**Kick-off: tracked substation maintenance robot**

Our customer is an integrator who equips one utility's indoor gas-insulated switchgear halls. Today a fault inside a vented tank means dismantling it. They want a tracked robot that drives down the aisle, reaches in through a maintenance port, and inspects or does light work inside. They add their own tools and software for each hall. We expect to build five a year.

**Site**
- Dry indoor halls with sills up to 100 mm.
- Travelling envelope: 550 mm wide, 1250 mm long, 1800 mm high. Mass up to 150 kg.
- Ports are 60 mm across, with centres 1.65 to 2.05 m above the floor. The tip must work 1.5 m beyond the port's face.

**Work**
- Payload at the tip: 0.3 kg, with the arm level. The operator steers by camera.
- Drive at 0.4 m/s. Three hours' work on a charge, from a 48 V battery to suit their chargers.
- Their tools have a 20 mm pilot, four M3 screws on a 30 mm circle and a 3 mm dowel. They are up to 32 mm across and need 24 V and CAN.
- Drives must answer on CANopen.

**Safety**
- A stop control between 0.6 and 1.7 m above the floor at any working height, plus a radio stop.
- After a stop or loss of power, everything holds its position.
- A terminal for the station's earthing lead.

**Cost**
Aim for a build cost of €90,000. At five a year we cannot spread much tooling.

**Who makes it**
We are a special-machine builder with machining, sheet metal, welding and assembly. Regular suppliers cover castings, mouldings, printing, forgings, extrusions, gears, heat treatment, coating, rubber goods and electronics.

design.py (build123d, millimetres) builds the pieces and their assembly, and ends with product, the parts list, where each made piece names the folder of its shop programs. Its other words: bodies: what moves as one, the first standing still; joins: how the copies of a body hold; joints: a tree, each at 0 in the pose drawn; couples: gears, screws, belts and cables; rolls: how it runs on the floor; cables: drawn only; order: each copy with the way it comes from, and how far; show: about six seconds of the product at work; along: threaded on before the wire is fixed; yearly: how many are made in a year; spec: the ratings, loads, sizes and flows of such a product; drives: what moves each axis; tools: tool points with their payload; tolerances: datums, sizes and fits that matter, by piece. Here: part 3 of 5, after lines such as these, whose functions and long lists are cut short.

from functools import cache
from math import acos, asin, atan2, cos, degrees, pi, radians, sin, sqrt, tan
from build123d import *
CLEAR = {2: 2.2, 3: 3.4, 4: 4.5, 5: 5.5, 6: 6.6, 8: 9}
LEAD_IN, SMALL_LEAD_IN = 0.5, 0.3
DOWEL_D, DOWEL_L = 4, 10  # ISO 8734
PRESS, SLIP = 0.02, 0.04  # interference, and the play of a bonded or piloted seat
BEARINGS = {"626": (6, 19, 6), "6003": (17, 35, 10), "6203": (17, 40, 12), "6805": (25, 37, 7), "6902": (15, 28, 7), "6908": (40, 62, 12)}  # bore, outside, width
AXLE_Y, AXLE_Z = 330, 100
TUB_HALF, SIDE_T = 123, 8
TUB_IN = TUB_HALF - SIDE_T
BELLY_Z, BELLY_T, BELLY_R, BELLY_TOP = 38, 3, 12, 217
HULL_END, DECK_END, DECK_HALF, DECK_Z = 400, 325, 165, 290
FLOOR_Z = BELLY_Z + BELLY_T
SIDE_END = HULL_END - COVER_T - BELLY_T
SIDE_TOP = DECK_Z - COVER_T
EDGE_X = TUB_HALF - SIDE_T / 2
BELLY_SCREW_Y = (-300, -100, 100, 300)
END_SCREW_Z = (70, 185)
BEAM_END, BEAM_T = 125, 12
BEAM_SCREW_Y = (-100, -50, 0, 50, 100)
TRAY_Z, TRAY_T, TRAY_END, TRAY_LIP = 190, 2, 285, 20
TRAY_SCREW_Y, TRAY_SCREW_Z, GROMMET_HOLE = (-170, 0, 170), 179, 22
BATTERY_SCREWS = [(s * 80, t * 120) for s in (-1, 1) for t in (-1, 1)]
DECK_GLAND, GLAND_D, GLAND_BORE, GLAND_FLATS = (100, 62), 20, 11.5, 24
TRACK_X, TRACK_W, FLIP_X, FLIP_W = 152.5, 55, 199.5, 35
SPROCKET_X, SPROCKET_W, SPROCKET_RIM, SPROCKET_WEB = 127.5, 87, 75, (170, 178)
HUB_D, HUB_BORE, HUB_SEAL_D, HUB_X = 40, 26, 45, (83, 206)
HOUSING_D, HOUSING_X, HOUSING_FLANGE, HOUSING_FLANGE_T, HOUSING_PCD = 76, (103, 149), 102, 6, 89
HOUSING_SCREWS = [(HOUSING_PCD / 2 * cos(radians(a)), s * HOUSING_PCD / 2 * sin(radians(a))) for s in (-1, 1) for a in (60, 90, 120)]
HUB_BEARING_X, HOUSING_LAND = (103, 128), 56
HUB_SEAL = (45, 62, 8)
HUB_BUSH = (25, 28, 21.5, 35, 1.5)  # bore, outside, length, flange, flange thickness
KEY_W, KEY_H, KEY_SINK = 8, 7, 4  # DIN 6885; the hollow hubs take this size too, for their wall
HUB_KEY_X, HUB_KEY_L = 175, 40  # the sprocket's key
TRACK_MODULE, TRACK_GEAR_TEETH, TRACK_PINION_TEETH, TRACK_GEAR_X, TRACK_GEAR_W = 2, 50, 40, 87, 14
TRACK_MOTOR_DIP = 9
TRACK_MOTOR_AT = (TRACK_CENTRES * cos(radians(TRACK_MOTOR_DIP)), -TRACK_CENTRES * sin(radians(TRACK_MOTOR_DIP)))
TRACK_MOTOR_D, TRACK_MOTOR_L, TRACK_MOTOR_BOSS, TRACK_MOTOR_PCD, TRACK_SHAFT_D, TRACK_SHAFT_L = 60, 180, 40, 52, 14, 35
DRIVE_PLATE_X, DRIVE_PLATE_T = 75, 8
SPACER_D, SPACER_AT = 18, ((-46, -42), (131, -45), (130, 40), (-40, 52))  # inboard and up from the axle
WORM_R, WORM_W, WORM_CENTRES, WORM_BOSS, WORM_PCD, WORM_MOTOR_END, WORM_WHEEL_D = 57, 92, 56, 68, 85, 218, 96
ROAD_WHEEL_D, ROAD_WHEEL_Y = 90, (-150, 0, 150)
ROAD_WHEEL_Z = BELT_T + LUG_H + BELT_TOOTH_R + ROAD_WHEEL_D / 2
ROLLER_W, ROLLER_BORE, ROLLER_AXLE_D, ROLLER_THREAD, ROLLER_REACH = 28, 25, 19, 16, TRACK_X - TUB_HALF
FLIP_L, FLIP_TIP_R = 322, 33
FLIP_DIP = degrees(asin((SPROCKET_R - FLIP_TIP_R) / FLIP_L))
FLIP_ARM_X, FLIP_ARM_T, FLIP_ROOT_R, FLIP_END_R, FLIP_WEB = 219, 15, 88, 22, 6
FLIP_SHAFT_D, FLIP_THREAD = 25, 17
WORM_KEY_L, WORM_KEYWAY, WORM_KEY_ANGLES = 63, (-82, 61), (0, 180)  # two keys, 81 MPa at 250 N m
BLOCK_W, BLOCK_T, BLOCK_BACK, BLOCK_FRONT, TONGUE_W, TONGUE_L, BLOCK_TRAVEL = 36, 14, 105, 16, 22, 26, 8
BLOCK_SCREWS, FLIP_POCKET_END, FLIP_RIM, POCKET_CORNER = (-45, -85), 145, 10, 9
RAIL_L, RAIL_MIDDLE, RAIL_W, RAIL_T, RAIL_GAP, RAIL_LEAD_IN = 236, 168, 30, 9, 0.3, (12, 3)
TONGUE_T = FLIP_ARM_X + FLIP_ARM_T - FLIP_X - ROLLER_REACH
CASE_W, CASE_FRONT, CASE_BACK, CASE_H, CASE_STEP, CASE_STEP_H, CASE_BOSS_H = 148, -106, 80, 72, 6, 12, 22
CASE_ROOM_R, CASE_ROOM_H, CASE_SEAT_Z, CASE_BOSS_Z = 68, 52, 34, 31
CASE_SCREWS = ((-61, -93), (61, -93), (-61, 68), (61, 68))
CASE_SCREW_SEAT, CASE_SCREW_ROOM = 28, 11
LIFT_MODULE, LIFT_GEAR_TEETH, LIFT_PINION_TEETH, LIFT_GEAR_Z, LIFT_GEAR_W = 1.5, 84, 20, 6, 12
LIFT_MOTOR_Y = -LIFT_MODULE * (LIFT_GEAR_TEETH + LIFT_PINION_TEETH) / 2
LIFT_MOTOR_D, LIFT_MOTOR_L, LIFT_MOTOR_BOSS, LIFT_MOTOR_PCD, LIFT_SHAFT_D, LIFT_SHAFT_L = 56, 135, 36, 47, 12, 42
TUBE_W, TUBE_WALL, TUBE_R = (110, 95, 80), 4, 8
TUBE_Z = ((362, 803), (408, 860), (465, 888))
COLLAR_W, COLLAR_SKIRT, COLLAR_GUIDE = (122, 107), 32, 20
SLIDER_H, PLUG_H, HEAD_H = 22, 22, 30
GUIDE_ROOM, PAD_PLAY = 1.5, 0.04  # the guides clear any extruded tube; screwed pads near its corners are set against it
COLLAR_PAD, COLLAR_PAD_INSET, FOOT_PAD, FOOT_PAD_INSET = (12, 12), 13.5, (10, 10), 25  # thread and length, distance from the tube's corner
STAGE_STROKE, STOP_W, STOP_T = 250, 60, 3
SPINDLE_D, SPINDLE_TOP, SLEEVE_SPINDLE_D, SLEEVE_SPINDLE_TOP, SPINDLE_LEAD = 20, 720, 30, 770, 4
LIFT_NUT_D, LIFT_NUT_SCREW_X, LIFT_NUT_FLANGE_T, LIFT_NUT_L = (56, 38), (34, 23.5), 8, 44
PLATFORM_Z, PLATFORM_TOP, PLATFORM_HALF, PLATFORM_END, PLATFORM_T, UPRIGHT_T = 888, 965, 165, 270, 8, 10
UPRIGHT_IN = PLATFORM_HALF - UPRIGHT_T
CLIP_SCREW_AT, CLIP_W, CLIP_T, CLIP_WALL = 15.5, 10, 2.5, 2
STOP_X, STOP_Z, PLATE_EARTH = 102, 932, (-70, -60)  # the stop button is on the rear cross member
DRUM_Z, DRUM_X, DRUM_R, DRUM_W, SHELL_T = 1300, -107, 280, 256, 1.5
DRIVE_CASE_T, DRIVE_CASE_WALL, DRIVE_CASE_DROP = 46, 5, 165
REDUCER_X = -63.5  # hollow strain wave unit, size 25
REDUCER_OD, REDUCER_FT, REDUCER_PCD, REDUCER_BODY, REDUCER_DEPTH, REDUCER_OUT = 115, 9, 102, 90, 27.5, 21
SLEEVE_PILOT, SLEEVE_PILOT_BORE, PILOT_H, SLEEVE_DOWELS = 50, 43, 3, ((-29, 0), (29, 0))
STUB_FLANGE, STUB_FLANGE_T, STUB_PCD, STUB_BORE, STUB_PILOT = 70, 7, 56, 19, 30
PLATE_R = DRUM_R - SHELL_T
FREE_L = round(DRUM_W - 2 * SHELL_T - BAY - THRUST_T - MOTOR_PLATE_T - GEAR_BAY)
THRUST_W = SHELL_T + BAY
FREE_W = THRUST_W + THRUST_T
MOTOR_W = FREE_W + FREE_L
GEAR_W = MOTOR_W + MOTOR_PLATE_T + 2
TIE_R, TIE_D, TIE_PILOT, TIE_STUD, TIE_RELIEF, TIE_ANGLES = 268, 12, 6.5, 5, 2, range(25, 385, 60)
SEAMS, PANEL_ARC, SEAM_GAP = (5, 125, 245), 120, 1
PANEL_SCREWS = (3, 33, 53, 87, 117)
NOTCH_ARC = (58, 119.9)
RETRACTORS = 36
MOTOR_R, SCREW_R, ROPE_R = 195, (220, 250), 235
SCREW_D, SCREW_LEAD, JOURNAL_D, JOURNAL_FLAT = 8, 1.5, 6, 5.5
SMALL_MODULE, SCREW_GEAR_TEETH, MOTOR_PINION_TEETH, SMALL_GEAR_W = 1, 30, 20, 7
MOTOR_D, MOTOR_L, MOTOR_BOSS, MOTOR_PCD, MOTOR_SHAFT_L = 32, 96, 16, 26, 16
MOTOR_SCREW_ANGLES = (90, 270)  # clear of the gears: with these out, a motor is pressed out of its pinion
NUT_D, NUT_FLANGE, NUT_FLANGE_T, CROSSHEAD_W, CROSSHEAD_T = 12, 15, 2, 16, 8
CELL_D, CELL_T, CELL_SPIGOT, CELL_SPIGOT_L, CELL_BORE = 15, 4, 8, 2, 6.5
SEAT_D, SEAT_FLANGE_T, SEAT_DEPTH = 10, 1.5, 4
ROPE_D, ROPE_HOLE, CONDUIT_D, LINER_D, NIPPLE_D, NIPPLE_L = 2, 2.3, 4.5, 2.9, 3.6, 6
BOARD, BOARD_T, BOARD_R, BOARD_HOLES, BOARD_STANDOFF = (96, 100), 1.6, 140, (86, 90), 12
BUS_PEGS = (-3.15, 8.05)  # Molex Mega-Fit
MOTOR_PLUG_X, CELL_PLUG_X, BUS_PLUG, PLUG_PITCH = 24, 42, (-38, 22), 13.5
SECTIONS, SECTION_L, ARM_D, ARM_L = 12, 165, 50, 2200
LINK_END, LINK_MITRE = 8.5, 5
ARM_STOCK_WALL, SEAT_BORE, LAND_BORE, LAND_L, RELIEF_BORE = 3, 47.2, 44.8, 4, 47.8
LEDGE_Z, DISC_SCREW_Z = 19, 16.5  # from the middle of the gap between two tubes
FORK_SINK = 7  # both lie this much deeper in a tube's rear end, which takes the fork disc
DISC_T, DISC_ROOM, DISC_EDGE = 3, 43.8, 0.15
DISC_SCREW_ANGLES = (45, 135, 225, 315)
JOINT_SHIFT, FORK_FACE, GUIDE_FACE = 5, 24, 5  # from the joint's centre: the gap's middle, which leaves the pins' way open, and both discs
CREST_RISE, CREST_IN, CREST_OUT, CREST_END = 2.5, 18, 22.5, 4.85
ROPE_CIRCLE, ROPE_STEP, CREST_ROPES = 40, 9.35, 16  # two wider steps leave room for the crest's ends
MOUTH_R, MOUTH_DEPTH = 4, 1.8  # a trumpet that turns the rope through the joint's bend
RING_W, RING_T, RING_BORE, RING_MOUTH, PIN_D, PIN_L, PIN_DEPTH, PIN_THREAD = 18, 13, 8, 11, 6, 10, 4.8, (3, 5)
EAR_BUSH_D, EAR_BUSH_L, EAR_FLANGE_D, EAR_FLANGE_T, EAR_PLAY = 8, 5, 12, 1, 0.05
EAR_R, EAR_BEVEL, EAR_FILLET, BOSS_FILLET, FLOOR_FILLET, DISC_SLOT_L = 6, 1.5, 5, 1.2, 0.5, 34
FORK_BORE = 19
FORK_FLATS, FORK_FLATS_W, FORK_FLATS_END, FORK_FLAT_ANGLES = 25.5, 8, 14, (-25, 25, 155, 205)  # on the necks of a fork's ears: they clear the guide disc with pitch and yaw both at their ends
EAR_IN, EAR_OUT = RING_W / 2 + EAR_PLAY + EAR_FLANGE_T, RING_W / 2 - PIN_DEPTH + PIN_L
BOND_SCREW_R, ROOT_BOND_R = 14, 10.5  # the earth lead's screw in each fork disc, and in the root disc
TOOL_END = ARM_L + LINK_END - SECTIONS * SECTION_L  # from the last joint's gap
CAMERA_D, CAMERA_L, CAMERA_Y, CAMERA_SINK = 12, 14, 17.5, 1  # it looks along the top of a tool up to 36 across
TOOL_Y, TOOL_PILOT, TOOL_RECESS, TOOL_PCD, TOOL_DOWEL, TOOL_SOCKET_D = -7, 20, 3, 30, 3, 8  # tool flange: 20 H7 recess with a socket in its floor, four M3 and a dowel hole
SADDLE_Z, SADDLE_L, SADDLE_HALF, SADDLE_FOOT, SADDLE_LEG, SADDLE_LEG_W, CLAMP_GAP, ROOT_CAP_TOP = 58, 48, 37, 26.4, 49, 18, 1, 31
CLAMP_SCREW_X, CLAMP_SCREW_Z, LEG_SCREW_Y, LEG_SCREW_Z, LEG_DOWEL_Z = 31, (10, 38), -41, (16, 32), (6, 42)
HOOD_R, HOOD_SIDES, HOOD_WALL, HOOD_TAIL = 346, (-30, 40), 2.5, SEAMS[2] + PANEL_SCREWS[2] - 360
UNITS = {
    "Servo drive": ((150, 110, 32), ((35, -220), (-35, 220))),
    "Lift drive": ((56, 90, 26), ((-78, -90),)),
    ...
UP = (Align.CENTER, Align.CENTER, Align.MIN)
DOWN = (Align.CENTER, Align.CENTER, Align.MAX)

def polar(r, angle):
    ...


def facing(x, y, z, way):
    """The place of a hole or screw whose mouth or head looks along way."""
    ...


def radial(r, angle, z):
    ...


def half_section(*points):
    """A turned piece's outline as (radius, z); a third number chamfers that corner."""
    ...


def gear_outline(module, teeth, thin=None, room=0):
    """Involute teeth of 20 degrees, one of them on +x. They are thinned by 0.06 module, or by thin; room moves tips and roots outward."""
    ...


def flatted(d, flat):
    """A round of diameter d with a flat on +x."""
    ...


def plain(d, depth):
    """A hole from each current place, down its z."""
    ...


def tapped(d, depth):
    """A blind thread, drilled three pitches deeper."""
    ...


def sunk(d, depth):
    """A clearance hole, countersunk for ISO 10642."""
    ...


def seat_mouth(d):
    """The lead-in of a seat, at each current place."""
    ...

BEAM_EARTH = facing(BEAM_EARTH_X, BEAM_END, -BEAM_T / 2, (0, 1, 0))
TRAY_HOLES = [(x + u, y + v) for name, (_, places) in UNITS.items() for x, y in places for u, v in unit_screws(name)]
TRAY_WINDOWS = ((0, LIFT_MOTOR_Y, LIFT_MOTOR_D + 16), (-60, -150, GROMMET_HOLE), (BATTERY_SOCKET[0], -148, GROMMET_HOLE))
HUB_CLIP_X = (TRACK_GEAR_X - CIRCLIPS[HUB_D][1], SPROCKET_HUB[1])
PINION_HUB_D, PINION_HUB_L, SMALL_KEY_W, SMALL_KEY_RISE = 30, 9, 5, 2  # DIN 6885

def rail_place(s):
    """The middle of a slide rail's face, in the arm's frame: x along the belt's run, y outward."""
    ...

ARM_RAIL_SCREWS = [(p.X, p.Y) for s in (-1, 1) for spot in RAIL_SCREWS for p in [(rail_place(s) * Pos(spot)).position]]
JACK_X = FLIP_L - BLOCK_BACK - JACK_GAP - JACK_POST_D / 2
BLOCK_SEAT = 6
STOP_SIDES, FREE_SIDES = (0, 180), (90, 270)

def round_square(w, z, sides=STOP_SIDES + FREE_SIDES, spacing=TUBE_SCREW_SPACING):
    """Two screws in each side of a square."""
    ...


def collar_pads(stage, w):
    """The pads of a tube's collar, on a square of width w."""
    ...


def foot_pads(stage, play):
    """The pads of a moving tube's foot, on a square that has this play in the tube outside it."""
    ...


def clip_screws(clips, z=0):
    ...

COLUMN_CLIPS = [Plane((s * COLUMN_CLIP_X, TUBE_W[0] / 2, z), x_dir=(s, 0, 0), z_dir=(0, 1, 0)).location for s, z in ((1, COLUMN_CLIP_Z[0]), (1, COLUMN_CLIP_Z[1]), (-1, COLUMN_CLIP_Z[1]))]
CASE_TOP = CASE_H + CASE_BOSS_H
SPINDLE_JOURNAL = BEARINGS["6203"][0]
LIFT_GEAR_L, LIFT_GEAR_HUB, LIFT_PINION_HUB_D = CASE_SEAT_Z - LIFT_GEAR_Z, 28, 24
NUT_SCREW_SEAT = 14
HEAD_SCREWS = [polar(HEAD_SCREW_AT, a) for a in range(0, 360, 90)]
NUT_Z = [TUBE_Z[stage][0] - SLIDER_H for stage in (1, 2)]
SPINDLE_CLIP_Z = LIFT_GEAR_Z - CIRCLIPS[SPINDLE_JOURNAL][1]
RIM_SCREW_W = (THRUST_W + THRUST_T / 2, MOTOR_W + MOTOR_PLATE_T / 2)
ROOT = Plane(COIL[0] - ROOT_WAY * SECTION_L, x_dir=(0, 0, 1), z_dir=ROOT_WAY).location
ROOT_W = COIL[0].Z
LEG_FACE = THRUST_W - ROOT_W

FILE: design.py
PANEL_GAP = degrees(SEAM_GAP / 2 / DRUM_R)


def shell(notched):
    """A third of the drum's shell, from the +x axis on."""
    with BuildPart() as part:
        revolve(half_section((PLATE_R, 0), (DRUM_R, 0), (DRUM_R, DRUM_W), (PLATE_R, DRUM_W)).rotate(Axis.Z, PANEL_GAP), Axis.Z, PANEL_ARC - 2 * PANEL_GAP)
        if notched:  # for the conduits and the root saddle
            revolve(half_section((PLATE_R - 1, -1), (DRUM_R + 1, -1), (DRUM_R + 1, THRUST_W + 0.5), (PLATE_R - 1, THRUST_W + 0.5)).rotate(Axis.Z, NOTCH_ARC[0]), Axis.Z, PANEL_ARC - NOTCH_ARC[0], mode=Mode.SUBTRACT)
        with Locations(*[radial(DRUM_R + 0.5, a, w) for a, w in panel_screws(notched)]):
            plain(CLEAR[3], 3)
    return part.part


def panel_screws(notched):
    return [(a, w) for a in PANEL_SCREWS for w in RIM_SCREW_W if not (notched and a > NOTCH_ARC[0] and w < DRUM_W / 2)]


def make_shell_panel():
    return shell(False)


def make_root_panel():
    return shell(True)


COVER_EDGE_R = PLATE_R - 0.3


def half_cover(hole):
    """Half of one of the drum's faces; it slides out sideways past the axle."""
    with BuildPart() as part:
        with BuildSketch():
            Circle(COVER_EDGE_R)
            Circle(hole / 2, mode=Mode.SUBTRACT)
            with Locations((0, SEAM_GAP / 4)):
                Rectangle(3 * DRUM_R, 2 * DRUM_R, align=(Align.CENTER, Align.MAX), mode=Mode.SUBTRACT)
            with Locations(*[polar(TIE_R, a) for a in (30, 90, 150)]):
                Circle(CLEAR[5] / 2, mode=Mode.SUBTRACT)
        extrude(amount=SHELL_T)
    return part.part


def make_conduit_cover():
    return half_cover(REDUCER_OD + 4)


def make_gear_cover():
    return half_cover(STUB_PILOT + 2)


def make_driver_board():
    with BuildPart() as part:
        with BuildSketch():
            RectangleRounded(*BOARD, 3)
            with GridLocations(*BOARD_HOLES, 2, 2):
                Circle(1.6, mode=Mode.SUBTRACT)
            with Locations(*[(BUS_PLUG[0] + BUS_PEGS[0], s * BUS_PLUG[1] + t * BUS_PEGS[1]) for s in (-1, 1) for t in (-1, 1)]):
                Circle(1.5, mode=Mode.SUBTRACT)
        extrude(amount=BOARD_T)
    return part.part


# ---------------------------------------------------------------- retractors


def make_retractor_motor():
    """Planetary gear motor with encoder; its face lies on z = 0."""
    r = MOTOR_D / 2
    with BuildPart() as part:
        revolve(half_section((0, -MOTOR_L), (r - 3, -MOTOR_L), (r - 3, 12 - MOTOR_L), (r - 0.5, 12 - MOTOR_L), (r - 0.5, -36), (r, -36), (r, 0), (MOTOR_BOSS / 2, 0), (MOTOR_BOSS / 2, 2), (JOURNAL_D / 2 + 0.05, 2), (JOURNAL_D / 2 + 0.05, -6), (0, -6)), Axis.Z)
        with Locations((0, 0, -MOTOR_L)):
            Box(5, 14, 4, align=DOWN)  # six-way socket
        with Locations(*[polar(MOTOR_PCD / 2, a) for a in MOTOR_SCREW_ANGLES]):
            plain(3, 5)
    return part.part


def make_retractor_motor_shaft():
    with BuildPart() as part:
        with Locations((0, 0, -5.9)):
            Cylinder(JOURNAL_D / 2, 5.9 + GEAR_W - MOTOR_W, align=UP)
        extrude(flatted(JOURNAL_D, JOURNAL_FLAT), MOTOR_SHAFT_L)
    return part.part


def make_lead_screw():
    """Tr8x1.5, bought with its ends machined; the shoulder that takes the thrust lies on z = 0."""
    z0, z1, z2 = -BEARINGS["626"][2], FREE_L - 0.5, GEAR_W - FREE_W
    tip = z2 + SMALL_GEAR_W + 1
    with BuildPart() as part:
        revolve(half_section((0, z0), (JOURNAL_D / 2, z0, LEAD_IN), (JOURNAL_D / 2, 0), (SCREW_D / 2, 0), (SCREW_D / 2, z1), (JOURNAL_D / 2, z1), (JOURNAL_D / 2, tip, 0.8), (0, tip)), Axis.Z)
        with Locations((JOURNAL_FLAT, 0, z2)):
            Box(JOURNAL_D, JOURNAL_D, tip - z2, align=UP, mode=Mode.SUBTRACT)
    return part.part


def make_lead_nut():
    with BuildPart() as part:
        revolve(half_section((SCREW_D / 2, -NUT_FLANGE_T), (NUT_FLANGE / 2, -NUT_FLANGE_T), (NUT_FLANGE / 2, 0), (NUT_D / 2, 0), (NUT_D / 2, CROSSHEAD_T), (SCREW_D / 2, CROSSHEAD_T)), Axis.Z)
    return part.part


def make_crosshead():
    span = SCREW_R[1] - SCREW_R[0]
    with BuildPart() as part:
        with BuildSketch():
            SlotCenterToCenter(span, CROSSHEAD_W)
        extrude(amount=CROSSHEAD_T)
        with Locations((0, 0, CROSSHEAD_T)):
            with GridLocations(span, 0, 2, 1):
                plain(NUT_D - 2 * PRESS, CROSSHEAD_T)
            plain(ROPE_HOLE, CROSSHEAD_T)
            plain(NIPPLE_D + 0.1, NIPPLE_L)
    return part.part


def small_gear(teeth):
    with BuildPart() as part:
        extrude(gear_outline(SMALL_MODULE, teeth), SMALL_GEAR_W)
        extrude(flatted(JOURNAL_D + 2 * SLIP, JOURNAL_FLAT + 2 * SLIP), SMALL_GEAR_W, mode=Mode.SUBTRACT)
    return part.part


def make_screw_gear():
    return small_gear(SCREW_GEAR_TEETH)


def make_motor_pinion():
    return small_gear(MOTOR_PINION_TEETH)


def make_load_cell():
    """A ring load cell that bears on z = 0, with its spigot below."""
    with BuildPart() as part:
        revolve(half_section((CELL_BORE / 2, -CELL_SPIGOT_L), (CELL_SPIGOT / 2 - SLIP, -CELL_SPIGOT_L), (CELL_SPIGOT / 2 - SLIP, 0), (CELL_D / 2, 0), (CELL_D / 2, CELL_T), (CELL_BORE / 2, CELL_T)), Axis.Z)
    return part.part


def make_conduit_seat():
    """Its flange bears on the load cell, z = 0; the conduit's socket is sunk into the cell."""
    r, socket_r, floor = CELL_BORE / 2 - SLIP, CONDUIT_D / 2 + 0.1, SEAT_FLANGE_T - SEAT_DEPTH
    with BuildPart() as part:
        revolve(half_section((ROPE_HOLE / 2, -CELL_T), (r, -CELL_T, SMALL_LEAD_IN), (r, 0), (SEAT_D / 2, 0), (SEAT_D / 2, SEAT_FLANGE_T, SMALL_LEAD_IN), (socket_r, SEAT_FLANGE_T), (socket_r, floor), (ROPE_HOLE / 2, floor)), Axis.Z)
    return part.part


def make_rope_nipple():
    with BuildPart() as part:
        Cylinder(NIPPLE_D / 2, NIPPLE_L, align=UP)
        chamfer(part.edges().filter_by(GeomType.CIRCLE), SMALL_LEAD_IN)
        Hole(ROPE_D / 2 + 0.05)
    return part.part


# ---------------------------------------------------------------- arm; a link's z runs from its own joint to the next, -y is the inside of the coil


TUBE_SCREWS = [radial(ARM_D / 2, a, z) for a in DISC_SCREW_ANGLES for z in (DISC_SCREW_Z + FORK_SINK, SECTION_L - DISC_SCREW_Z)]


def tube_bore(ledge):
    return [(SEAT_BORE / 2, 0), (SEAT_BORE / 2, ledge), (LAND_BORE / 2, ledge), (LAND_BORE / 2, ledge + LAND_L), (RELIEF_BORE / 2, ledge + LAND_L)]


def make_link_tube():
    """Its ends are mitred, so that they hood the joints on the outside of the coil. The middles of the gaps at its ends lie on z = 0 and z = SECTION_L."""
    r, rise = ARM_D / 2, (ARM_D / 2 + 1) * tan(radians(LINK_MITRE))
    with BuildPart() as part:
        revolve(half_section((r, 0), (r, SECTION_L), *[(x, SECTION_L - z) for x, z in tube_bore(LEDGE_Z)], *reversed(tube_bore(LEDGE_Z + FORK_SINK))), Axis.Z)
        with BuildSketch(Plane.YZ):
            Polygon((-r - 1, LINK_END + rise), (r + 1, LINK_END - rise), (r + 1, SECTION_L - LINK_END + rise), (-r - 1, SECTION_L - LINK_END - rise), align=None)
        extrude(amount=r + 1, both=True, mode=Mode.INTERSECT)
        with Locations(*TUBE_SCREWS):
            sunk(2, r - SEAT_BORE / 2 + 1)
    return part.part


DISC_R = SEAT_BORE / 2 - 0.02
# The holes in the crest lie about the outside of the coil, the others about its inside; rope j takes the jth from the top.
ROPE_ANGLES = sorted((middle + (k - (count - 1) / 2) * ROPE_STEP for middle, count in ((90, CREST_ROPES), (270, RETRACTORS - CREST_ROPES)) for k in range(count)), key=lambda a: (a - 90) % 360)


def guide_mouth(angle):
    """How far before the joint's centre a rope leaves the guide disc."""
    return -CREST_RISE if polar(ROPE_CIRCLE / 2, angle)[1] > CREST_END else GUIDE_FACE


def disc_section(face, back, shift=0, bore=0):
    top = LEDGE_Z + shift
    with BuildSketch(Plane.XZ) as sketch:
        Polygon((bore / 2, face), (DISC_R, face), (DISC_R, top), (DISC_ROOM / 2, top), (DISC_ROOM / 2, back), (bore / 2, back), align=None)
        chamfer(sketch.vertices().sort_by_distance((DISC_R, top, 0))[0], DISC_EDGE)
        fillet(sketch.vertices().sort_by_distance((DISC_ROOM / 2, back, 0))[0], FLOOR_FILLET)
    return sketch.sketch


def disc_screws(shift=0):
    return [radial(DISC_R, a, DISC_SCREW_Z + shift) for a in DISC_SCREW_ANGLES]


def ear_blank(face):
    """The turned boss that the ears are cut from; the outer ropes pass over its bevel."""
    foot, rim, back = face + 0.05, EAR_OUT + 2 * BOSS_FILLET, face + DISC_T / 2  # its fillet runs out just inside the disc
    with BuildSketch(Plane.XZ) as sketch:
        Polygon((0, -EAR_R), (EAR_OUT, -EAR_R), (EAR_OUT, foot), (rim, foot), (rim, back), (0, back), align=None)
        chamfer(sketch.vertices().sort_by_distance((EAR_OUT, -EAR_R, 0))[0], EAR_BEVEL)
        fillet(sketch.vertices().sort_by_distance((EAR_OUT, foot, 0))[0], BOSS_FILLET)
    return sketch.sketch


@cache
def rope_mouth(length):
    """The room of a rope hole with its trumpet, from z = 0 inward."""
    r, turn = ROPE_HOLE / 2, asin(MOUTH_DEPTH / MOUTH_R)
    arc = [(r + MOUTH_R * (1 - cos(a)), MOUTH_DEPTH - MOUTH_R * sin(a)) for a in (0, turn / 2, turn)]
    with BuildPart() as part:
        with BuildSketch(Plane.XZ):
            with BuildLine():
                ThreePointArc(*arc)
                Polyline(arc[-1], (0, 0), (0, length), (r, length), arc[0])
            make_face()
        revolve(axis=Axis.Z)
    return part.part


FORK_SHIFT = JOINT_SHIFT + FORK_SINK


def make_fork_disc():
    """Starts a link. The joint's centre is the origin, the yaw axis is x, and so is the outside of the coil.
    The rope holes are case-hardened and the ropes greased; the ears keep their tough core, which yields at 600 MPa. The leads pass through its bore."""
    mouth = rope_mouth(DISC_T)
    with BuildPart() as part:
        revolve(ear_blank(FORK_FACE), Axis.Z)
        with BuildSketch(Plane.YZ) as side:
            Circle(EAR_R)
            Rectangle(2 * EAR_R, FORK_FACE, align=(Align.CENTER, Align.MIN))
            with Locations((0, FORK_FACE)):
                Rectangle(ARM_D, DISC_T, align=(Align.CENTER, Align.MIN))
            fillet([v for v in side.vertices() if abs(v.Y - FORK_FACE) < 0.1 and abs(v.X) < 2 * EAR_R], EAR_FILLET)
            Circle((EAR_BUSH_D - PRESS) / 2, mode=Mode.SUBTRACT)
        extrude(amount=ARM_D, both=True, mode=Mode.INTERSECT)
        with BuildSketch(Plane.XZ):
            RectangleRounded(2 * EAR_IN, 2 * FORK_FACE, FLOOR_FILLET)
        extrude(amount=ARM_D, both=True, mode=Mode.SUBTRACT)
        with BuildSketch(*[Plane.XZ.rotated((0, 0, a)) for a in FORK_FLAT_ANGLES]):
            with Locations((FORK_FLATS / 2, FORK_FLATS_END)):
                Rectangle(EAR_R, FORK_FLATS_W, align=(Align.MIN, Align.MAX))
        extrude(amount=EAR_OUT, both=True, mode=Mode.SUBTRACT)
        revolve(disc_section(FORK_FACE, FORK_FACE + DISC_T, FORK_SHIFT), Axis.Z)
        Hole(FORK_BORE / 2)
        with Locations((0, BOND_SCREW_R, FORK_FACE + DISC_T)):
            plain(3, DISC_T)
        with Locations(*[(*polar(ROPE_CIRCLE / 2, a - 90), FORK_FACE) for a in ROPE_ANGLES]):
            add(mouth, mode=Mode.SUBTRACT)
        with Locations(*disc_screws(FORK_SHIFT)):
            plain(2, 3)
    return part.part


def make_guide_disc():
    """Ends a link. The joint's centre is the origin, the pitch axis is x, and the crest stands on +y. It is hardened as the fork disc is."""
    mouths = {face: rope_mouth(GUIDE_FACE + DISC_T - face) for face in (GUIDE_FACE, -CREST_RISE)}
    with BuildPart() as part:
        revolve(half_section((0, -EAR_R), (EAR_OUT, -EAR_R, EAR_BEVEL), (EAR_OUT, GUIDE_FACE), (0, GUIDE_FACE)), Axis.Z)
        Box(ARM_D, 2 * EAR_R, ARM_D, mode=Mode.INTERSECT)
        with BuildSketch(Plane.YZ):
            Circle((EAR_BUSH_D - PRESS) / 2)
        extrude(amount=ARM_D, both=True, mode=Mode.SUBTRACT)
        with BuildSketch(Plane.XY.offset(-CREST_RISE)):
            Circle(CREST_OUT)
            Circle(CREST_IN, mode=Mode.SUBTRACT)
            with Locations((0, CREST_END)):
                Rectangle(ARM_D, ARM_D, align=(Align.CENTER, Align.MAX), mode=Mode.SUBTRACT)
        extrude(amount=CREST_RISE + GUIDE_FACE)
        revolve(disc_section(GUIDE_FACE, GUIDE_FACE + DISC_T, -JOINT_SHIFT), Axis.Z)
        floor = part.faces().filter_by(Plane.XY).filter_by_position(Axis.Z, GUIDE_FACE - 0.1, GUIDE_FACE + 0.1)[0]
        fillet([edge for wire in floor.inner_wires() for edge in wire.edges()], FLOOR_FILLET)
        with BuildSketch(Plane.XY.offset(GUIDE_FACE + DISC_T)):
            SlotOverall(DISC_SLOT_L, 2 * EAR_IN, rotation=90)
        extrude(amount=-ARM_D, mode=Mode.SUBTRACT)
        for face, mouth in mouths.items():
            with Locations(*[(*polar(ROPE_CIRCLE / 2, a), face) for a in ROPE_ANGLES if guide_mouth(a) == face]):
                add(mouth, mode=Mode.SUBTRACT)
        with Locations(*disc_screws(-JOINT_SHIFT)):
            plain(2, 3)
    return part.part


ROOT_FACE, ROOT_BACK, ROOT_SEAT, ROOT_BORE, ROOT_CIRCLES = 7, 14, 4, 12, (ROPE_CIRCLE, 30)
CONDUIT_ENDS = [polar(ROOT_CIRCLES[j % 2] / 2, 90 + j * 360 / RETRACTORS) for j in range(RETRACTORS)]

def make_root_disc():
    """Seats the 36 conduits, on two circles, in the root's rear end; their liners run on through it."""
    with BuildPart() as part:
        revolve(disc_section(ROOT_FACE, ROOT_BACK, bore=ROOT_BORE), Axis.Z)
        with Locations(*[facing(x, y, ROOT_FACE, (0, 0, -1)) for x, y in CONDUIT_ENDS]):
            plain(LINER_D + 0.2, ROOT_BACK - ROOT_FACE)
            plain(CONDUIT_D + 0.1, ROOT_SEAT)
        with Locations((-ROOT_BOND_R, 0, ROOT_BACK)):
            plain(3, ROOT_BACK - ROOT_FACE)
        with Locations(*disc_screws()):
            plain(2, 3)
    return part.part


PIN_SEAT = PIN_D - PRESS


def make_joint_ring():
    """Of quenched and tempered bar: with the arm level, the first ring passes on 4.4 kN from the ropes. Each pin is pressed down to the drill's cone,
    and is drawn again by the thread in its outer end: with the ropes paid out slack a joint opens, pitch pins first, and its bushes are changed."""
    with BuildPart() as part:
        with BuildSketch():
            RegularPolygon(RING_W / 2, 8, major_radius=False, rotation=22.5)
            Circle(RING_BORE / 2, mode=Mode.SUBTRACT)
        extrude(amount=RING_T / 2, both=True)
        chamfer(part.edges().filter_by(GeomType.CIRCLE), (RING_MOUTH - RING_BORE) / 2)
        with Locations(*[radial(RING_W / 2, a, 0) for a in range(0, 360, 90)]):
            plain(PIN_SEAT, PIN_DEPTH)
            seat_mouth(PIN_SEAT)
            with Locations((0, 0, -PIN_DEPTH)):
                Cone(0, PIN_SEAT / 2, PIN_SEAT / 2 / tan(radians(59)), align=DOWN, mode=Mode.SUBTRACT)
    return part.part


TOOL_BACK, CAMERA_FACE, TOOL_WALL = SECTION_L - LEDGE_Z, TOOL_END - CAMERA_SINK, CAMERA_SINK + CAMERA_L + 2
CAMERA_LEAD_ROOM, TOOL_BOND_X, TOOL_SOCKET_L = 8, -15, TOOL_WALL - TOOL_RECESS
CAMERA_SCREW = facing(CAMERA_D / 2, CAMERA_Y, CAMERA_FACE - CAMERA_L / 2, (1, 0, 0))


def make_tool_head():
    """Sits in the last link like a guide disc. Its nose carries the tool flange below, and the camera above it"""
    r, neck, back = ARM_D / 2, SECTION_L - LINK_END + 3, TOOL_END - TOOL_WALL
    with BuildPart() as part:
        revolve(half_section((DISC_ROOM / 2, TOOL_BACK), (DISC_R, TOOL_BACK, DISC_EDGE), (DISC_R, neck), (r, neck), (r, TOOL_END, 1), (0, TOOL_END), (0, back), (DISC_ROOM / 2, back)), Axis.Z)
        with Locations(*[radial(DISC_R, a, SECTION_L - DISC_SCREW_Z) for a in DISC_SCREW_ANGLES]):
            plain(2, 4)
        with Locations((0, CAMERA_Y, TOOL_END)):
            plain(CAMERA_D, CAMERA_SINK + CAMERA_L)
            plain(CAMERA_LEAD_ROOM, TOOL_WALL)
        with Locations(CAMERA_SCREW * Pos(0, 0, r - 2)):
            plain(4, r)
        with Locations((0, TOOL_Y, TOOL_END)):
            plain(TOOL_PILOT, TOOL_RECESS)
            seat_mouth(TOOL_PILOT)
            plain(TOOL_SOCKET_D, TOOL_WALL)
            with PolarLocations(TOOL_PCD / 2, 4, 45):
                tapped(3, 7)
            with Locations((TOOL_PCD / 2, 0)):
                plain(TOOL_DOWEL + PRESS, 5)
        with Locations(facing(TOOL_BOND_X, TOOL_Y, back, (0, 0, -1))):
            tapped(3, 6)
    return part.part


def make_camera():
    """Camera with a ring of lamps; its face lies on z = 0."""
    with BuildPart() as part:
        Cylinder((CAMERA_D - SLIP) / 2, CAMERA_L, align=DOWN)
        plain(5, 1)
        with PolarLocations(4.3, 8):
            plain(2, 0.5)
    return part.part


def make_tool_socket():
    """Four contacts and a key; its face lies on z = 0."""
    with BuildPart() as part:
        Cylinder((TOOL_SOCKET_D - 2 * SLIP) / 2, TOOL_SOCKET_L, align=DOWN)
        extrude(flatted(TOOL_SOCKET_D - 2, TOOL_SOCKET_D - 3), -5, mode=Mode.SUBTRACT)
    return part.part


def make_root_saddle():
    """The root's axis is z; the leg bears on the thrust plate."""
    with BuildPart() as part:
        with BuildSketch() as outline:
            Polygon((SADDLE_HALF, -CLAMP_GAP / 2), (-SADDLE_HALF, -CLAMP_GAP / 2), (-SADDLE_HALF, -SADDLE_FOOT), (LEG_FACE - SADDLE_LEG_W, -SADDLE_FOOT), (LEG_FACE - SADDLE_LEG_W, -SADDLE_LEG),
                    (LEG_FACE, -SADDLE_LEG), (LEG_FACE, -SADDLE_FOOT), (SADDLE_HALF, -SADDLE_FOOT), align=None)
            fillet(outline.vertices().sort_by_distance((LEG_FACE - SADDLE_LEG_W, -SADDLE_FOOT, 0))[0], 8)
            Circle(ARM_D / 2, mode=Mode.SUBTRACT)
        extrude(amount=SADDLE_L)
        with Locations(*[facing(s * CLAMP_SCREW_X, -CLAMP_GAP / 2, z, (0, 1, 0)) for s in (-1, 1) for z in CLAMP_SCREW_Z]):
            tapped(5, 12)
        with Locations(*[facing(LEG_FACE - SADDLE_LEG_W, LEG_SCREW_Y, z, (-1, 0, 0)) for z in LEG_SCREW_Z]):
            plain(CLEAR[6], SADDLE_LEG_W)
        with Locations(*[facing(LEG_FACE, LEG_SCREW_Y, z, (1, 0, 0)) for z in LEG_DOWEL_Z]):
            plain(DOWEL_D + PRESS, SADDLE_LEG_W)
    return part.part


ROOT_CAP_EAR = 12


def make_root_cap():
    with BuildPart() as part:
        with BuildSketch():
            with Locations((0, CLAMP_GAP / 2)):
                Rectangle(2 * SADDLE_HALF, ROOT_CAP_TOP - CLAMP_GAP / 2, align=(Align.CENTER, Align.MIN))
            Circle(ARM_D / 2, mode=Mode.SUBTRACT)
        extrude(amount=SADDLE_L)
        chamfer(part.edges().filter_by(Axis.Z).group_by(Axis.Y)[-1], 1)
        with Locations(*[facing(s * CLAMP_SCREW_X, ROOT_CAP_TOP, z, (0, 1, 0)) for s in (-1, 1) for z in CLAMP_SCREW_Z]):
            plain(CLEAR[5], ROOT_CAP_TOP)
            plain(9, ROOT_CAP_TOP - ROOT_CAP_EAR)
        with Locations(*[facing(s * 18, ROOT_CAP_TOP, 8, (0, 1, 0)) for s in (-1, 1)]):
            tapped(3, 7)
    return part.part


def make_root_hood():
    """Covers the conduits between the shell's notch and the root; built on the root's axis"""
    to_root, middle, half = ROOT.inverse(), Plane.YZ.offset(sum(HOOD_SIDES) / 2), (HOOD_SIDES[1] - HOOD_SIDES[0]) / 2

    def at(r, angle):
        p = (to_root * Pos(*polar(r, angle), ROOT_W)).position
        return p.Y, p.Z

    def side(inset):
        with BuildSketch(middle) as sketch:
            with BuildLine():
                front, top = SADDLE_Z - 0.3 - inset, ROOT_CAP_TOP + 3 - inset
                tail = at(DRUM_R - inset, HOOD_TAIL + 3 + inset / 3)
                Polyline(tail, at(DRUM_R - 60, -25), (-SADDLE_FOOT - 40, front), (top, front), (top, SADDLE_Z - 20))
                Spline((top, SADDLE_Z - 20), at(HOOD_R - inset, -23), at(HOOD_R - 16 - inset, -42), tail)
            make_face()
        return sketch.sketch

    axis = (to_root * Pos(0, 0, ROOT_W)).position
    with BuildPart() as part:
        extrude(side(0), half, both=True)
        fillet(part.edges().filter_by(GeomType.BSPLINE), 4)
        with BuildSketch(Plane.YZ.offset(RIM_SCREW_W[0] - ROOT_W)):
            Polygon(at(DRUM_R - 2, HOOD_TAIL + 5), at(DRUM_R - 2, HOOD_TAIL - 1.5), at(DRUM_R + 3, HOOD_TAIL - 1.5), at(DRUM_R + 3, HOOD_TAIL + 1.5), at(DRUM_R + 3, HOOD_TAIL + 5), align=None)
        extrude(amount=5, both=True)
        extrude(side(HOOD_WALL), half - HOOD_WALL, both=True, mode=Mode.SUBTRACT)
        with Locations((0, ROOT_CAP_TOP, SADDLE_Z - 2)):
            Box(ARM_D, 3, 16, align=(Align.CENTER, Align.MIN, Align.MIN))
        with BuildSketch(Plane.XY.offset(SADDLE_Z - 5)):
            with Locations((0, -ARM_D)):
                SlotCenterToCenter(2 * ARM_D, ARM_D + 1, rotation=90)
        extrude(amount=5, mode=Mode.SUBTRACT)
        with BuildSketch(middle):
            with Locations((axis.Y, axis.Z)):
                Circle(DRUM_R)
        extrude(amount=half + 1, both=True, mode=Mode.SUBTRACT)
        with Locations(to_root * radial(DRUM_R + 4, HOOD_TAIL, RIM_SCREW_W[0]), *[facing(s * 18, ROOT_CAP_TOP + 3, SADDLE_Z + 8, (0, 1, 0)) for s in (-1, 1)]):
            plain(CLEAR[3], 5)
    return part.part


# ---------------------------------------------------------------- where each copy goes, in the order of assembly

PLACES, BODIES, JOINS, JOINTS, COUPLES, DRIVES, CABLES = {}, {"hull": []}, [], [], [], [], []
ORDER = [[]]  # the steps, and those of the groups that are being built aside


def xyz(v):
    return [round(c, 4) + 0 for c in v]


def point(place, x=0, y=0, z=0):
    return (place * Pos(x, y, z)).position


def axis(place, x=0, y=0, z=1):
    return (point(place, x, y, z) - place.position).normalized()


def copy(piece, body, place):
    PLACES.setdefault(piece, []).append(place)
    name = f"{piece}-{len(PLACES[piece])}"
    BODIES.setdefault(body, []).append(name)
    return name


def step(names, way=None, travel=0, **more):
    ORDER[-1].append({"put": list(names), **({"from": xyz(way), "travel": travel} if way is not None else {}), **more})


def put(piece, body, place, way=None, travel=0, press=None, **more):
    name = copy(piece, body, place)
    step([name], way, travel, **more)
    if press:
        JOINS.append([name, press, "press"])
    return name


def drive_in(piece, body, places, travel=None):
    """Screws and standoffs, each along its own axis."""
    ways = {}
    for place in places:
        ways.setdefault(tuple(xyz(axis(place))), []).append(copy(piece, body, place))
    for way, names in ways.items():
        step(names, way, travel or float(piece.split("x")[-1]) + 2)


def begin():
    ORDER.append([])


def end(group, way=None, travel=0, **more):
    steps = ORDER.pop()
    ORDER[-1].append({"group": group, "steps": steps})
    step(["@" + group], way, travel, **more)


def hinge(name, on, moves, place, way=None, **more):
    JOINTS.append({"name": name, "type": "hinge", "on": on, "moves": moves, "at": xyz(place.position), "axis": xyz(axis(place) if way is None else way), **more})


def slide(name, on, moves, place, span):
    JOINTS.append({"name": name, "type": "slide", "on": on, "moves": moves, "at": xyz(place.position), "axis": xyz(axis(place)), "range": list(span)})


def couple(follows, drive, between, **more):
    COUPLES.append({"follows": follows, "drive": drive, "between": list(between), **more})


def bearing(size, fixed, turning, place):
    return copy(f"Bearing {size} outer ring", fixed, place), copy(f"Bearing {size} inner ring", turning, place)


def fit_bearing(size, fixed, turning, place, way, travel, seat):
    rings = bearing(size, fixed, turning, place)
    step(rings, way, travel)
    JOINS.append([rings[0], seat, "press"])
    return rings


def in_mesh(teeth, mate, line, phase=0):
    """The angle of a gear that meshes with one of phase degrees, and lies along line from it."""
    return line + 180 - (phase - line) * teeth / mate + 180 / mate


def circle(place, r, count, start=0, z=0):
    return [place * Pos(*polar(r, start + k * 360 / count), z) for k in range(count)]


OVER = Rot(180, 0, 0)
X, Y, Z = Vector(1, 0, 0), Vector(0, 1, 0), Vector(0, 0, 1)

# Both ends of the chassis are alike, turned by 180 degrees: the front axle drives the right track, the rear axle the left.
ENDS = {"front": (Rot(0, 0, 0), FLIP_DIP), "rear": (Rot(0, 0, 180), FLIP_DIP + 180)}
OTHER = {"front": "rear", "rear": "front"}
SIDE = {("front", 1): "right", ("front", -1): "left", ("rear", 1): "left", ("rear", -1): "right"}
CHASSIS = {}


def corner(end_name, s):
    return ENDS[end_name][0] * Plane((0, -AXLE_Y, AXLE_Z), x_dir=(0, -1, 0), z_dir=(s, 0, 0)).location


def drive_plate_place(end_name):
    return ENDS[end_name][0] * Plane((DRIVE_PLATE_X, -AXLE_Y, AXLE_Z), x_dir=(0, 1, 0), z_dir=(1, 0, 0)).location


def wheel_name(end_name, s):
    return f"{SIDE[end_name, s]} track" if s > 0 else f"{SIDE[end_name, s]} idler"


def build_hub(end_name, s):
    at, wheel = corner(end_name, s), wheel_name(end_name, s)
    out = axis(at)
    begin()
    housing = put("Axle housing", "hull", at * Pos(0, 0, TUB_HALF))
    for x, way in zip(HUB_BEARING_X, (-out, out)):
        fit_bearing("6908", "hull", wheel, at * Pos(0, 0, x), way, 25, housing)
    put("Hub seal", "hull", at * Pos(0, 0, HOUSING_X[1] - HUB_SEAL[2]), out, 10, press=housing)
    begin()
    hub = put("Sprocket hub", wheel, at)
    put("Hub bush", wheel, at * Pos(0, 0, HUB_X[0] - HUB_BUSH[4]), -out, 25, press=hub)
    put("Hub bush", wheel, at * Pos(0, 0, HUB_X[1] + HUB_BUSH[4]) * OVER, out, 25, press=hub)
    end(f"{wheel} hub", out, 70)
    put(f"Key 8x7x{HUB_KEY_L}", wheel, at * Plane((HUB_D / 2 - KEY_SINK, 0, HUB_KEY_X), x_dir=(0, 0, 1), z_dir=(1, 0, 0)).location, axis(at, 1, 0, 0), 10, press=hub)
    end(f"{wheel} housing", out, 45)
    drive_in("Cap screw M5x14", "hull", [at * Pos(x, y, TUB_HALF + HOUSING_FLANGE_T) for x, y in HOUSING_SCREWS])
    CHASSIS[wheel, "gear"] = put("Track gear" if s > 0 else "Hub collar", wheel, at * Pos(0, 0, TRACK_GEAR_X), -out, 25)
    put("Circlip 40", wheel, at * Pos(0, 0, HUB_CLIP_X[0]), in_place="opened")
    hinge(wheel, "hull", wheel, at * Pos(0, 0, TRACK_X), X)


def build_roller(piece, on, name, foot, way, travel):
    """A roller with its bearings on its axle; foot is the axle's place."""
    along = axis(foot)
    begin()
    wheel = put(piece, name, foot * Pos(0, 0, ROLLER_REACH))
    for z, side in ((-ROLLER_W / 2, -along), (ROLLER_W / 2 - BEARINGS["6902"][2], along)):
        fit_bearing("6902", name, on, foot * Pos(0, 0, ROLLER_REACH + z), side, 10, wheel)
    put("Roller axle", on, foot, -along, 40)
    put("Circlip 15", on, foot * Pos(0, 0, ROLLER_REACH + ROLLER_W / 2), in_place="opened")
    end(name, way, travel)
    hinge(name, on, name, foot * Pos(0, 0, ROLLER_REACH), X)
    return wheel


def build_side(end_name):
    """A hull side with its wheels, and the two drives that hang on it."""
    turn, angle = ENDS[end_name]
    side, out, plate = SIDE[end_name, 1], axis(turn, 1, 0, 0), drive_plate_place(end_name)
    wall = turn * Plane.YZ.offset(TUB_IN).location
    CHASSIS[side, "wall"] = wall
    put("Hull side", "hull", wall)
    build_hub(end_name, 1)
    build_hub(OTHER[end_name], -1)
    begin()
    put("Drive plate", "hull", plate)
    for x, y in SPACER_AT:
        put("Drive spacer", "hull", plate * Pos(x, y, DRIVE_PLATE_T), out, 10)
    drive_in("Countersunk screw M6x20", "hull", [plate * Pos(x, y) * OVER for x, y in SPACER_AT])
    flippers, rotor = f"{end_name} flippers", f"{side} track motor"
    worm = copy("Flipper drive", "hull", plate), copy("Flipper drive output", flippers, corner(end_name, 1) * Pos(0, 0, DRIVE_PLATE_X) * Rot(0, 0, angle))
    step(worm, -out, 10)
    drive_in("Countersunk screw M6x20", "hull", circle(plate, WORM_PCD / 2, 4, 45, DRIVE_PLATE_T))
    seat = plate * Pos(*TRACK_MOTOR_AT)
    shaft = seat * Rot(0, 0, in_mesh(TRACK_GEAR_TEETH, TRACK_PINION_TEETH, -TRACK_MOTOR_DIP) + 13 * 360 / TRACK_PINION_TEETH)
    motor = copy("Track motor", "hull", seat), copy("Track motor shaft", rotor, shaft)
    step(motor, -out, 40)
    drive_in("Countersunk screw M5x16", "hull", circle(seat, TRACK_MOTOR_PCD / 2, 4, 45, DRIVE_PLATE_T))
    hub = shaft * Pos(0, 0, TRACK_GEAR_X - DRIVE_PLATE_X)
    pinion = put("Track pinion", rotor, hub, out, 30)
    drive_in("Set screw M5x8", rotor, [hub * radial(TRACK_SHAFT_D / 2 + 8, 180, TRACK_GEAR_W + PINION_HUB_L / 2)])
    end(f"{end_name} drives", -out, 40)
    drive_in("Button screw M6x20", "hull", [plate * Pos(x, y, TUB_HALF - DRIVE_PLATE_X) for x, y in SPACER_AT])
    for k, y in enumerate(ROAD_WHEEL_Y):
        CHASSIS[side, k] = build_roller("Road wheel", "hull", f"{side} road wheel {k + 1}", wall * Pos(y, ROAD_WHEEL_Z, SIDE_T), out, 10)
        drive_in("Cap screw M8x20", "hull", [wall * Pos(y, ROAD_WHEEL_Z, 0) * OVER])
    axles = ((end_name, 1), (OTHER[end_name], -1))
    begin()  # the endless track is laid round its two loose sprockets, and slides on with them
    sprockets = [copy("Sprocket", wheel_name(axle, s), corner(axle, s) * Pos(0, 0, SPROCKET_X)) for axle, s in axles]
    step(sprockets)
    CHASSIS[side, "track"] = put("Main track", "hull", plate * Pos(0, 0, TRACK_X - DRIVE_PLATE_X), in_place="wound")
    end(f"{side} track with sprockets", out, 95)
    for (axle, s), sprocket in zip(axles, sprockets):
        CHASSIS[wheel_name(axle, s)] = sprocket
        put("Circlip 40", wheel_name(axle, s), corner(axle, s) * Pos(0, 0, HUB_CLIP_X[1]), in_place="opened")
    couple(f"{side} idler", f"{side} track", sprockets, belt=CHASSIS[side, "track"])
    hinge(rotor, "hull", rotor, hub, X)
    couple(rotor, f"{side} track", (pinion, CHASSIS[f"{side} track", "gear"]), ratio=-TRACK_GEAR_TEETH / TRACK_PINION_TEETH)
    DRIVES.append({"joint": f"{side} track", "by": motor, "rated": 40, "peak": 80, "speed": 300, "brake": True})
    # 0.95 N m at the motor, through 1200 to 1 at 32%, would give 365 N m; the worm wheel bears 250.
    DRIVES.append({"joint": flippers, "by": worm, "rated": 250, "peak": 400, "speed": 15, "brake": True})


def build_flippers(end_name):
    body, angle = f"{end_name} flippers", ENDS[end_name][1]
    along = corner(end_name, 1) * Rot(0, 0, angle)
    shaft = put("Flipper shaft", body, along, axis(along), 460)
    for seat in (along * Rot(0, 0, a) for a in WORM_KEY_ANGLES):  # tight keys, driven along their keyways into the worm wheel
        key = copy(f"Key 8x7x{WORM_KEY_L}", body, seat * Plane((FLIP_SHAFT_D / 2 - KEY_SINK, 0, WORM_KEYWAY[1] - WORM_KEY_L / 2), x_dir=(0, 0, 1), z_dir=(1, 0, 0)).location)
        step([key], path=[xyz(axis(along) * (WORM_KEYWAY[0] - WORM_KEYWAY[1] + WORM_KEY_L + 1)), xyz(axis(seat, 1, 0, 0) * 12), [0, 0, 200]])
        JOINS.append([key, shaft, "press"])
    for s in (1, -1):
        at, tip = corner(end_name, s) * Rot(0, 0, s * angle), f"{end_name} {SIDE[end_name, s]} tip roller"
        out, block = axis(at), at * Pos(FLIP_L, 0, FLIP_ARM_X + FLIP_ARM_T)
        band = put("Flipper belt", body, along * Pos(0, 0, s * FLIP_X), in_place="wound")  # hung slack over the sprocket; the tip roller enters it with its block drawn back
        begin()
        inner, post = at * Pos(0, 0, FLIP_ARM_X), block * Pos(JACK_X - FLIP_L, 0)
        arm = put("Flipper arm", body, inner)
        put("Flipper hub", body, inner, -out, 20, press=arm)
        put("Jack post", body, post, out, 15, press=arm)
        put("Tension block", body, block, out, 12)
        drive_in("Cap screw M8x20", body, [block * Pos(x, 0, BLOCK_SEAT) for x in BLOCK_SCREWS])
        drive_in("Cap screw M6x25", body, [block * facing(-BLOCK_BACK - 25, 0, BLOCK_T / 2, -X)])  # it sets the belt to 400 N; the block's two screws then hold that
        for side in (-1, 1):
            put("Slide rail", body, inner * rail_place(side), -out, 10)
        drive_in("Cap screw M6x40", body, [inner * Pos(x, y, -RAIL_W) * OVER for x, y in ARM_RAIL_SCREWS])
        wheel = build_roller("Tip roller", body, tip, block * Pos(0, 0, -TONGUE_T) * OVER, -out, 15)
        drive_in("Cap screw M8x25", body, [block * Pos(0, 0, BLOCK_SEAT)])
        end(f"{tip} arm", out, 60)
        put("Flipper cap", body, at * Pos(0, 0, FLIP_ARM_X + FLIP_ARM_T), out, 10)
        drive_in("Cap screw M8x20", body, [at * Pos(0, 0, FLIP_ARM_X + FLIP_ARM_T + 6)])
        couple(tip, wheel_name(end_name, s), (CHASSIS[wheel_name(end_name, s)], wheel), belt=band)
    # Positive lifts the front pair, and unfolds the rear pair over the top.
    hinge(body, "hull", body, along, -X, range=[-80, 160] if end_name == "front" else [-10, 270])


build_side("front")
BEAM = Pos(0, 0, SIDE_TOP)
begin()
build_side("rear")
end("left side", -X, 240)
begin()
put("Deck beam", "hull", BEAM)
drive_in("Button screw M5x8", "hull", [BEAM * BEAM_EARTH])
LIFT_MOTOR = Pos(0, LIFT_MOTOR_Y, SIDE_TOP - BEAM_T)
LIFT_ROTOR = LIFT_MOTOR * Rot(0, 0, in_mesh(LIFT_GEAR_TEETH, LIFT_PINION_TEETH, -90))
LIFT_DRIVE = copy("Lift motor", "hull", LIFT_MOTOR), copy("Lift motor shaft", "lift motor", LIFT_ROTOR)
step(LIFT_DRIVE, -Z, 45)
drive_in("Countersunk screw M4x20", "hull", circle(LIFT_MOTOR, LIFT_MOTOR_PCD / 2, 4, 45, BEAM_T))
BEAM_STEPS = ORDER.pop()
for name in ENDS:
    build_flippers(name)

# The tray goes in from above, with all its units; then the beam with the lift motor.
TRAY = Pos(0, 0, TRAY_Z + TRAY_T)
begin()
put("Tray", "hull", TRAY)
for x, y, _ in TRAY_WINDOWS[1:]:
    put("Grommet", "hull", TRAY * Pos(x, y), Z, 10)
for s in (-1, 1):
    for y in TRAY_SCREW_Y:
        put("Clinch nut", "hull", facing(s * (TUB_IN - TRAY_T), y, TRAY_SCREW_Z, X * -s), X * -s, 5, press="Tray-1")
for name, (_, places) in UNITS.items():
    for x, y in places:
        put(name, "hull", TRAY * Pos(x, y) * Rot(0, 0, 180 * (y > 0)), Z, 10)
drive_in("Button screw M4x8", "hull", [TRAY * Pos(x, y, -TRAY_T) * OVER for x, y in TRAY_HOLES])
end("tray", Z, 130)
WALLS = [CHASSIS[side, "wall"] for side in ("right", "left")]
drive_in("Countersunk screw M4x14", "hull", [wall * Pos(y, TRAY_SCREW_Z, SIDE_T) for wall in WALLS for y in TRAY_SCREW_Y])
ORDER[-1].append({"group": "deck beam", "steps": BEAM_STEPS})
step(["@deck beam"], Z, 160)
drive_in("Countersunk screw M4x20", "hull", [BEAM * Pos(s * EDGE_X, y) for s in (-1, 1) for y in BEAM_SCREW_Y])
begin()  # the battery goes in and comes out on the belly pan
put("Belly pan", "hull", Pos(0, 0, BELLY_Z) * Rot(0, 0, 90))
put("Battery", "hull", Pos(0, 0, FLOOR_Z), Z, 180)
drive_in("Button screw M5x12", "hull", [facing(x, y, BELLY_Z, -Z) for x, y in BATTERY_SCREWS])
end("belly", -Z, 190)
drive_in("Button screw M4x12", "hull", [facing(s * EDGE_X, y, BELLY_Z, -Z) for s in (-1, 1) for y in BELLY_SCREW_Y] + [facing(s * EDGE_X, e * (SIDE_END + BELLY_T), z, Y * e) for e in (-1, 1) for s in (-1, 1) for z in END_SCREW_Z])
# The draw screws pull both ends of an axle out alike, and its clamp screws are then tightened. Both main tracks are cut from one sleeve, so they are of one length.
drive_in("Cap screw M5x40", "hull", [facing(s * EDGE_X, e * (SIDE_END + BELLY_T), AXLE_Z, Y * e) for e in (-1, 1) for s in (-1, 1)])
DECK = Pos(0, 0, DECK_Z)
put("Deck cover", "hull", DECK, Z, 120)
drive_in("Deck gland", "hull", [DECK * Pos(s * DECK_GLAND[0], DECK_GLAND[1]) for s in (-1, 1)], 15)
LIFT_PINION = put("Lift pinion", "lift motor", LIFT_ROTOR * Pos(0, 0, DECK_Z + LIFT_GEAR_Z - SIDE_TOP + BEAM_T), Z, 30)
drive_in("Set screw M5x6", "lift motor", [PLACES["Lift pinion"][0] * radial(LIFT_SHAFT_D / 2 + 5, 0, LIFT_GEAR_W + PINION_HUB_L / 2)])

# Lift
STAGES = ("hull", "middle stage", "platform")
begin()
CASE = put("Gear case", "hull", DECK)
SPINDLE_RINGS = [fit_bearing(size, "hull", "lift spindle", DECK * Pos(0, 0, z), Z, 65, CASE)[1] for size, z in (("6003", CASE_SEAT_Z), ("6203", CASE_TOP - BEARINGS["6203"][2]))]
SPINDLE = (copy("Lift spindle", "lift spindle", DECK), copy("Lower nut", STAGES[1], Pos(0, 0, NUT_Z[0])),
           copy("Hollow spindle", "hollow spindle", Pos(0, 0, NUT_Z[0] + LIFT_NUT_L)), copy("Upper nut", STAGES[2], Pos(0, 0, NUT_Z[1])))
step(SPINDLE, Z, 100)
JOINS.extend([ring, SPINDLE[0], "press"] for ring in SPINDLE_RINGS)
put("Key 5x5x20", "lift spindle", DECK * Plane((SPINDLE_JOURNAL / 2 - 3, 0, LIFT_GEAR_Z + LIFT_GEAR_L / 2), x_dir=(0, 0, 1), z_dir=(1, 0, 0)).location, path=[[8, 0, 0], [0, 0, -40]], press=SPINDLE[0])
LIFT_GEAR = put("Lift gear", "lift spindle", DECK * Pos(0, 0, LIFT_GEAR_Z), -Z, 40)
put("Circlip 17", "lift spindle", DECK * Pos(0, 0, SPINDLE_CLIP_Z), in_place="opened")
for stage, name in ((1, "Middle foot"), (2, "Inner foot")):
    put(name, STAGES[stage], Pos(0, 0, TUBE_Z[stage][0]), Z, 390)
    drive_in("Cap screw M4x20", STAGES[stage], circle(Pos(0, 0, NUT_Z[stage - 1] + LIFT_NUT_FLANGE_T + NUT_SCREW_SEAT), LIFT_NUT_SCREW_X[stage - 1], 2), 40)
    # The pads go in deep. They are screwed out against the tube through its key holes once the column stands, and likewise when they have worn.
    drive_in("Foot pad", STAGES[stage], [Pos(0, 0, TUBE_Z[stage][0]) * p for p in foot_pads(stage, PAD_PLAY)], FOOT_PAD[1] + 2)
for stage, name in ((2, "Inner tube"), (1, "Middle tube"), (0, "Outer tube")):
    low, top = TUBE_Z[stage]
    put(name, STAGES[stage], Pos(0, 0, low), Z, 540)
    if stage:
        drive_in("Countersunk screw M4x12", STAGES[stage], round_square(TUBE_W[stage], low + PLUG_H / 2, FREE_SIDES))
        for side in (Rot(0, 0, a) * Plane.YZ.offset(TUBE_W[stage] / 2).location for a in STOP_SIDES):
            put("Stop strip", STAGES[stage], Pos(0, 0, low) * side, axis(side), 10)
        drive_in("Countersunk screw M4x16", STAGES[stage], round_square(TUBE_W[stage] + 2 * STOP_T, low + PLUG_H / 2, STOP_SIDES))
    else:
        drive_in("Button screw M5x12", STAGES[stage], round_square(TUBE_W[stage], low + PLUG_H / 2))
    if stage == 2:
        put("Column head", STAGES[2], Pos(0, 0, top), Z, 40)
        drive_in("Countersunk screw M4x12", STAGES[2], round_square(TUBE_W[2], top - COLLAR_SKIRT / 2))
for stage, name in enumerate(("Lower collar", "Upper collar")):
    put(name, STAGES[stage], Pos(0, 0, TUBE_Z[stage][1]), Z, 130)
    drive_in("Countersunk screw M4x10", STAGES[stage], round_square(COLLAR_W[stage], TUBE_Z[stage][1] - COLLAR_SKIRT / 2))
    drive_in("Collar pad", STAGES[stage], [Pos(0, 0, TUBE_Z[stage][1]) * p for p in collar_pads(stage, TUBE_W[stage + 1] + PAD_PLAY + 2 * COLLAR_PAD[1])], COLLAR_PAD[1] + 4)
for clip in COLUMN_CLIPS:
    put("Column clip", "hull", clip, Y, 10)
drive_in("Button screw M4x6", "hull", clip_screws(COLUMN_CLIPS, CLIP_T))
end("column", Z, 40)
drive_in("Cap screw M6x40", "hull", [DECK * Pos(x, y, CASE_SCREW_SEAT) for x, y in CASE_SCREWS], 90)
put("Pinion cap", "hull", DECK * Pos(0, LIFT_MOTOR_Y, CASE_H), Z, 15, press=CASE)
slide("lift", "hull", STAGES[1], Pos(0, 0, TUBE_Z[0][1]), (0, STAGE_STROKE))
slide("lift second stage", STAGES[1], STAGES[2], Pos(0, 0, TUBE_Z[1][1]), (0, STAGE_STROKE))
hinge("lift spindle", "hull", "lift spindle", DECK * Pos(0, 0, LIFT_GEAR_Z))
hinge("hollow spindle", STAGES[1], "hollow spindle", Pos(0, 0, NUT_Z[1]))
hinge("lift motor", "hull", "lift motor", PLACES["Lift pinion"][0])
couple("lift spindle", "lift", SPINDLE[:2], ratio=-360 / SPINDLE_LEAD, unit=True)
couple("hollow spindle", "lift spindle", (SPINDLE[2], SPINDLE[0]), ratio=1, unit=True)
couple("lift second stage", "hollow spindle", (SPINDLE[3], SPINDLE[2]), ratio=-SPINDLE_LEAD / 360, unit=True)
couple("lift motor", "lift spindle", (LIFT_PINION, LIFT_GEAR), ratio=-LIFT_GEAR_TEETH / LIFT_PINION_TEETH)
# The figures are the first stage's: 1500 N and 15 mm/s at the platform.
DRIVES.append({"joint": "lift", "by": LIFT_DRIVE, "rated": 3000, "peak": 5000, "speed": 7.5, "brake": True})

# Platform
TOP = STAGES[2]
put("Platform plate", TOP, Pos(0, 0, PLATFORM_Z), Z, 10)
drive_in("Cap screw M6x25", TOP, [Pos(x, y, PLATFORM_Z + PLATFORM_T) for x, y in HEAD_SCREWS])
drive_in("Button screw M5x8", TOP, [Pos(*PLATE_EARTH, PLATFORM_Z + PLATFORM_T)])
AXIS = Plane((0, 0, DRUM_Z), x_dir=(0, 1, 0), z_dir=(1, 0, 0)).location
UPRIGHTS = {s: Plane((s * UPRIGHT_IN, 0, DRUM_Z), x_dir=(0, s, 0), z_dir=(s, 0, 0)).location for s in (-1, 1)}
DRUM, REDUCER, DRIVE_CASE = (AXIS * Pos(0, 0, x) for x in (DRUM_X, REDUCER_X, -UPRIGHT_IN))

# The drum unit is built aside, from its drive on, and the arm is coiled on it link by link.
begin()
MOTOR_CASE = put("Drive case", TOP, DRIVE_CASE)
for x, y in SLEEVE_DOWELS:
    put("Dowel pin", TOP, DRIVE_CASE * Pos(x, y, DRIVE_CASE_T - DOWEL_L / 2), X, 10, press=MOTOR_CASE)
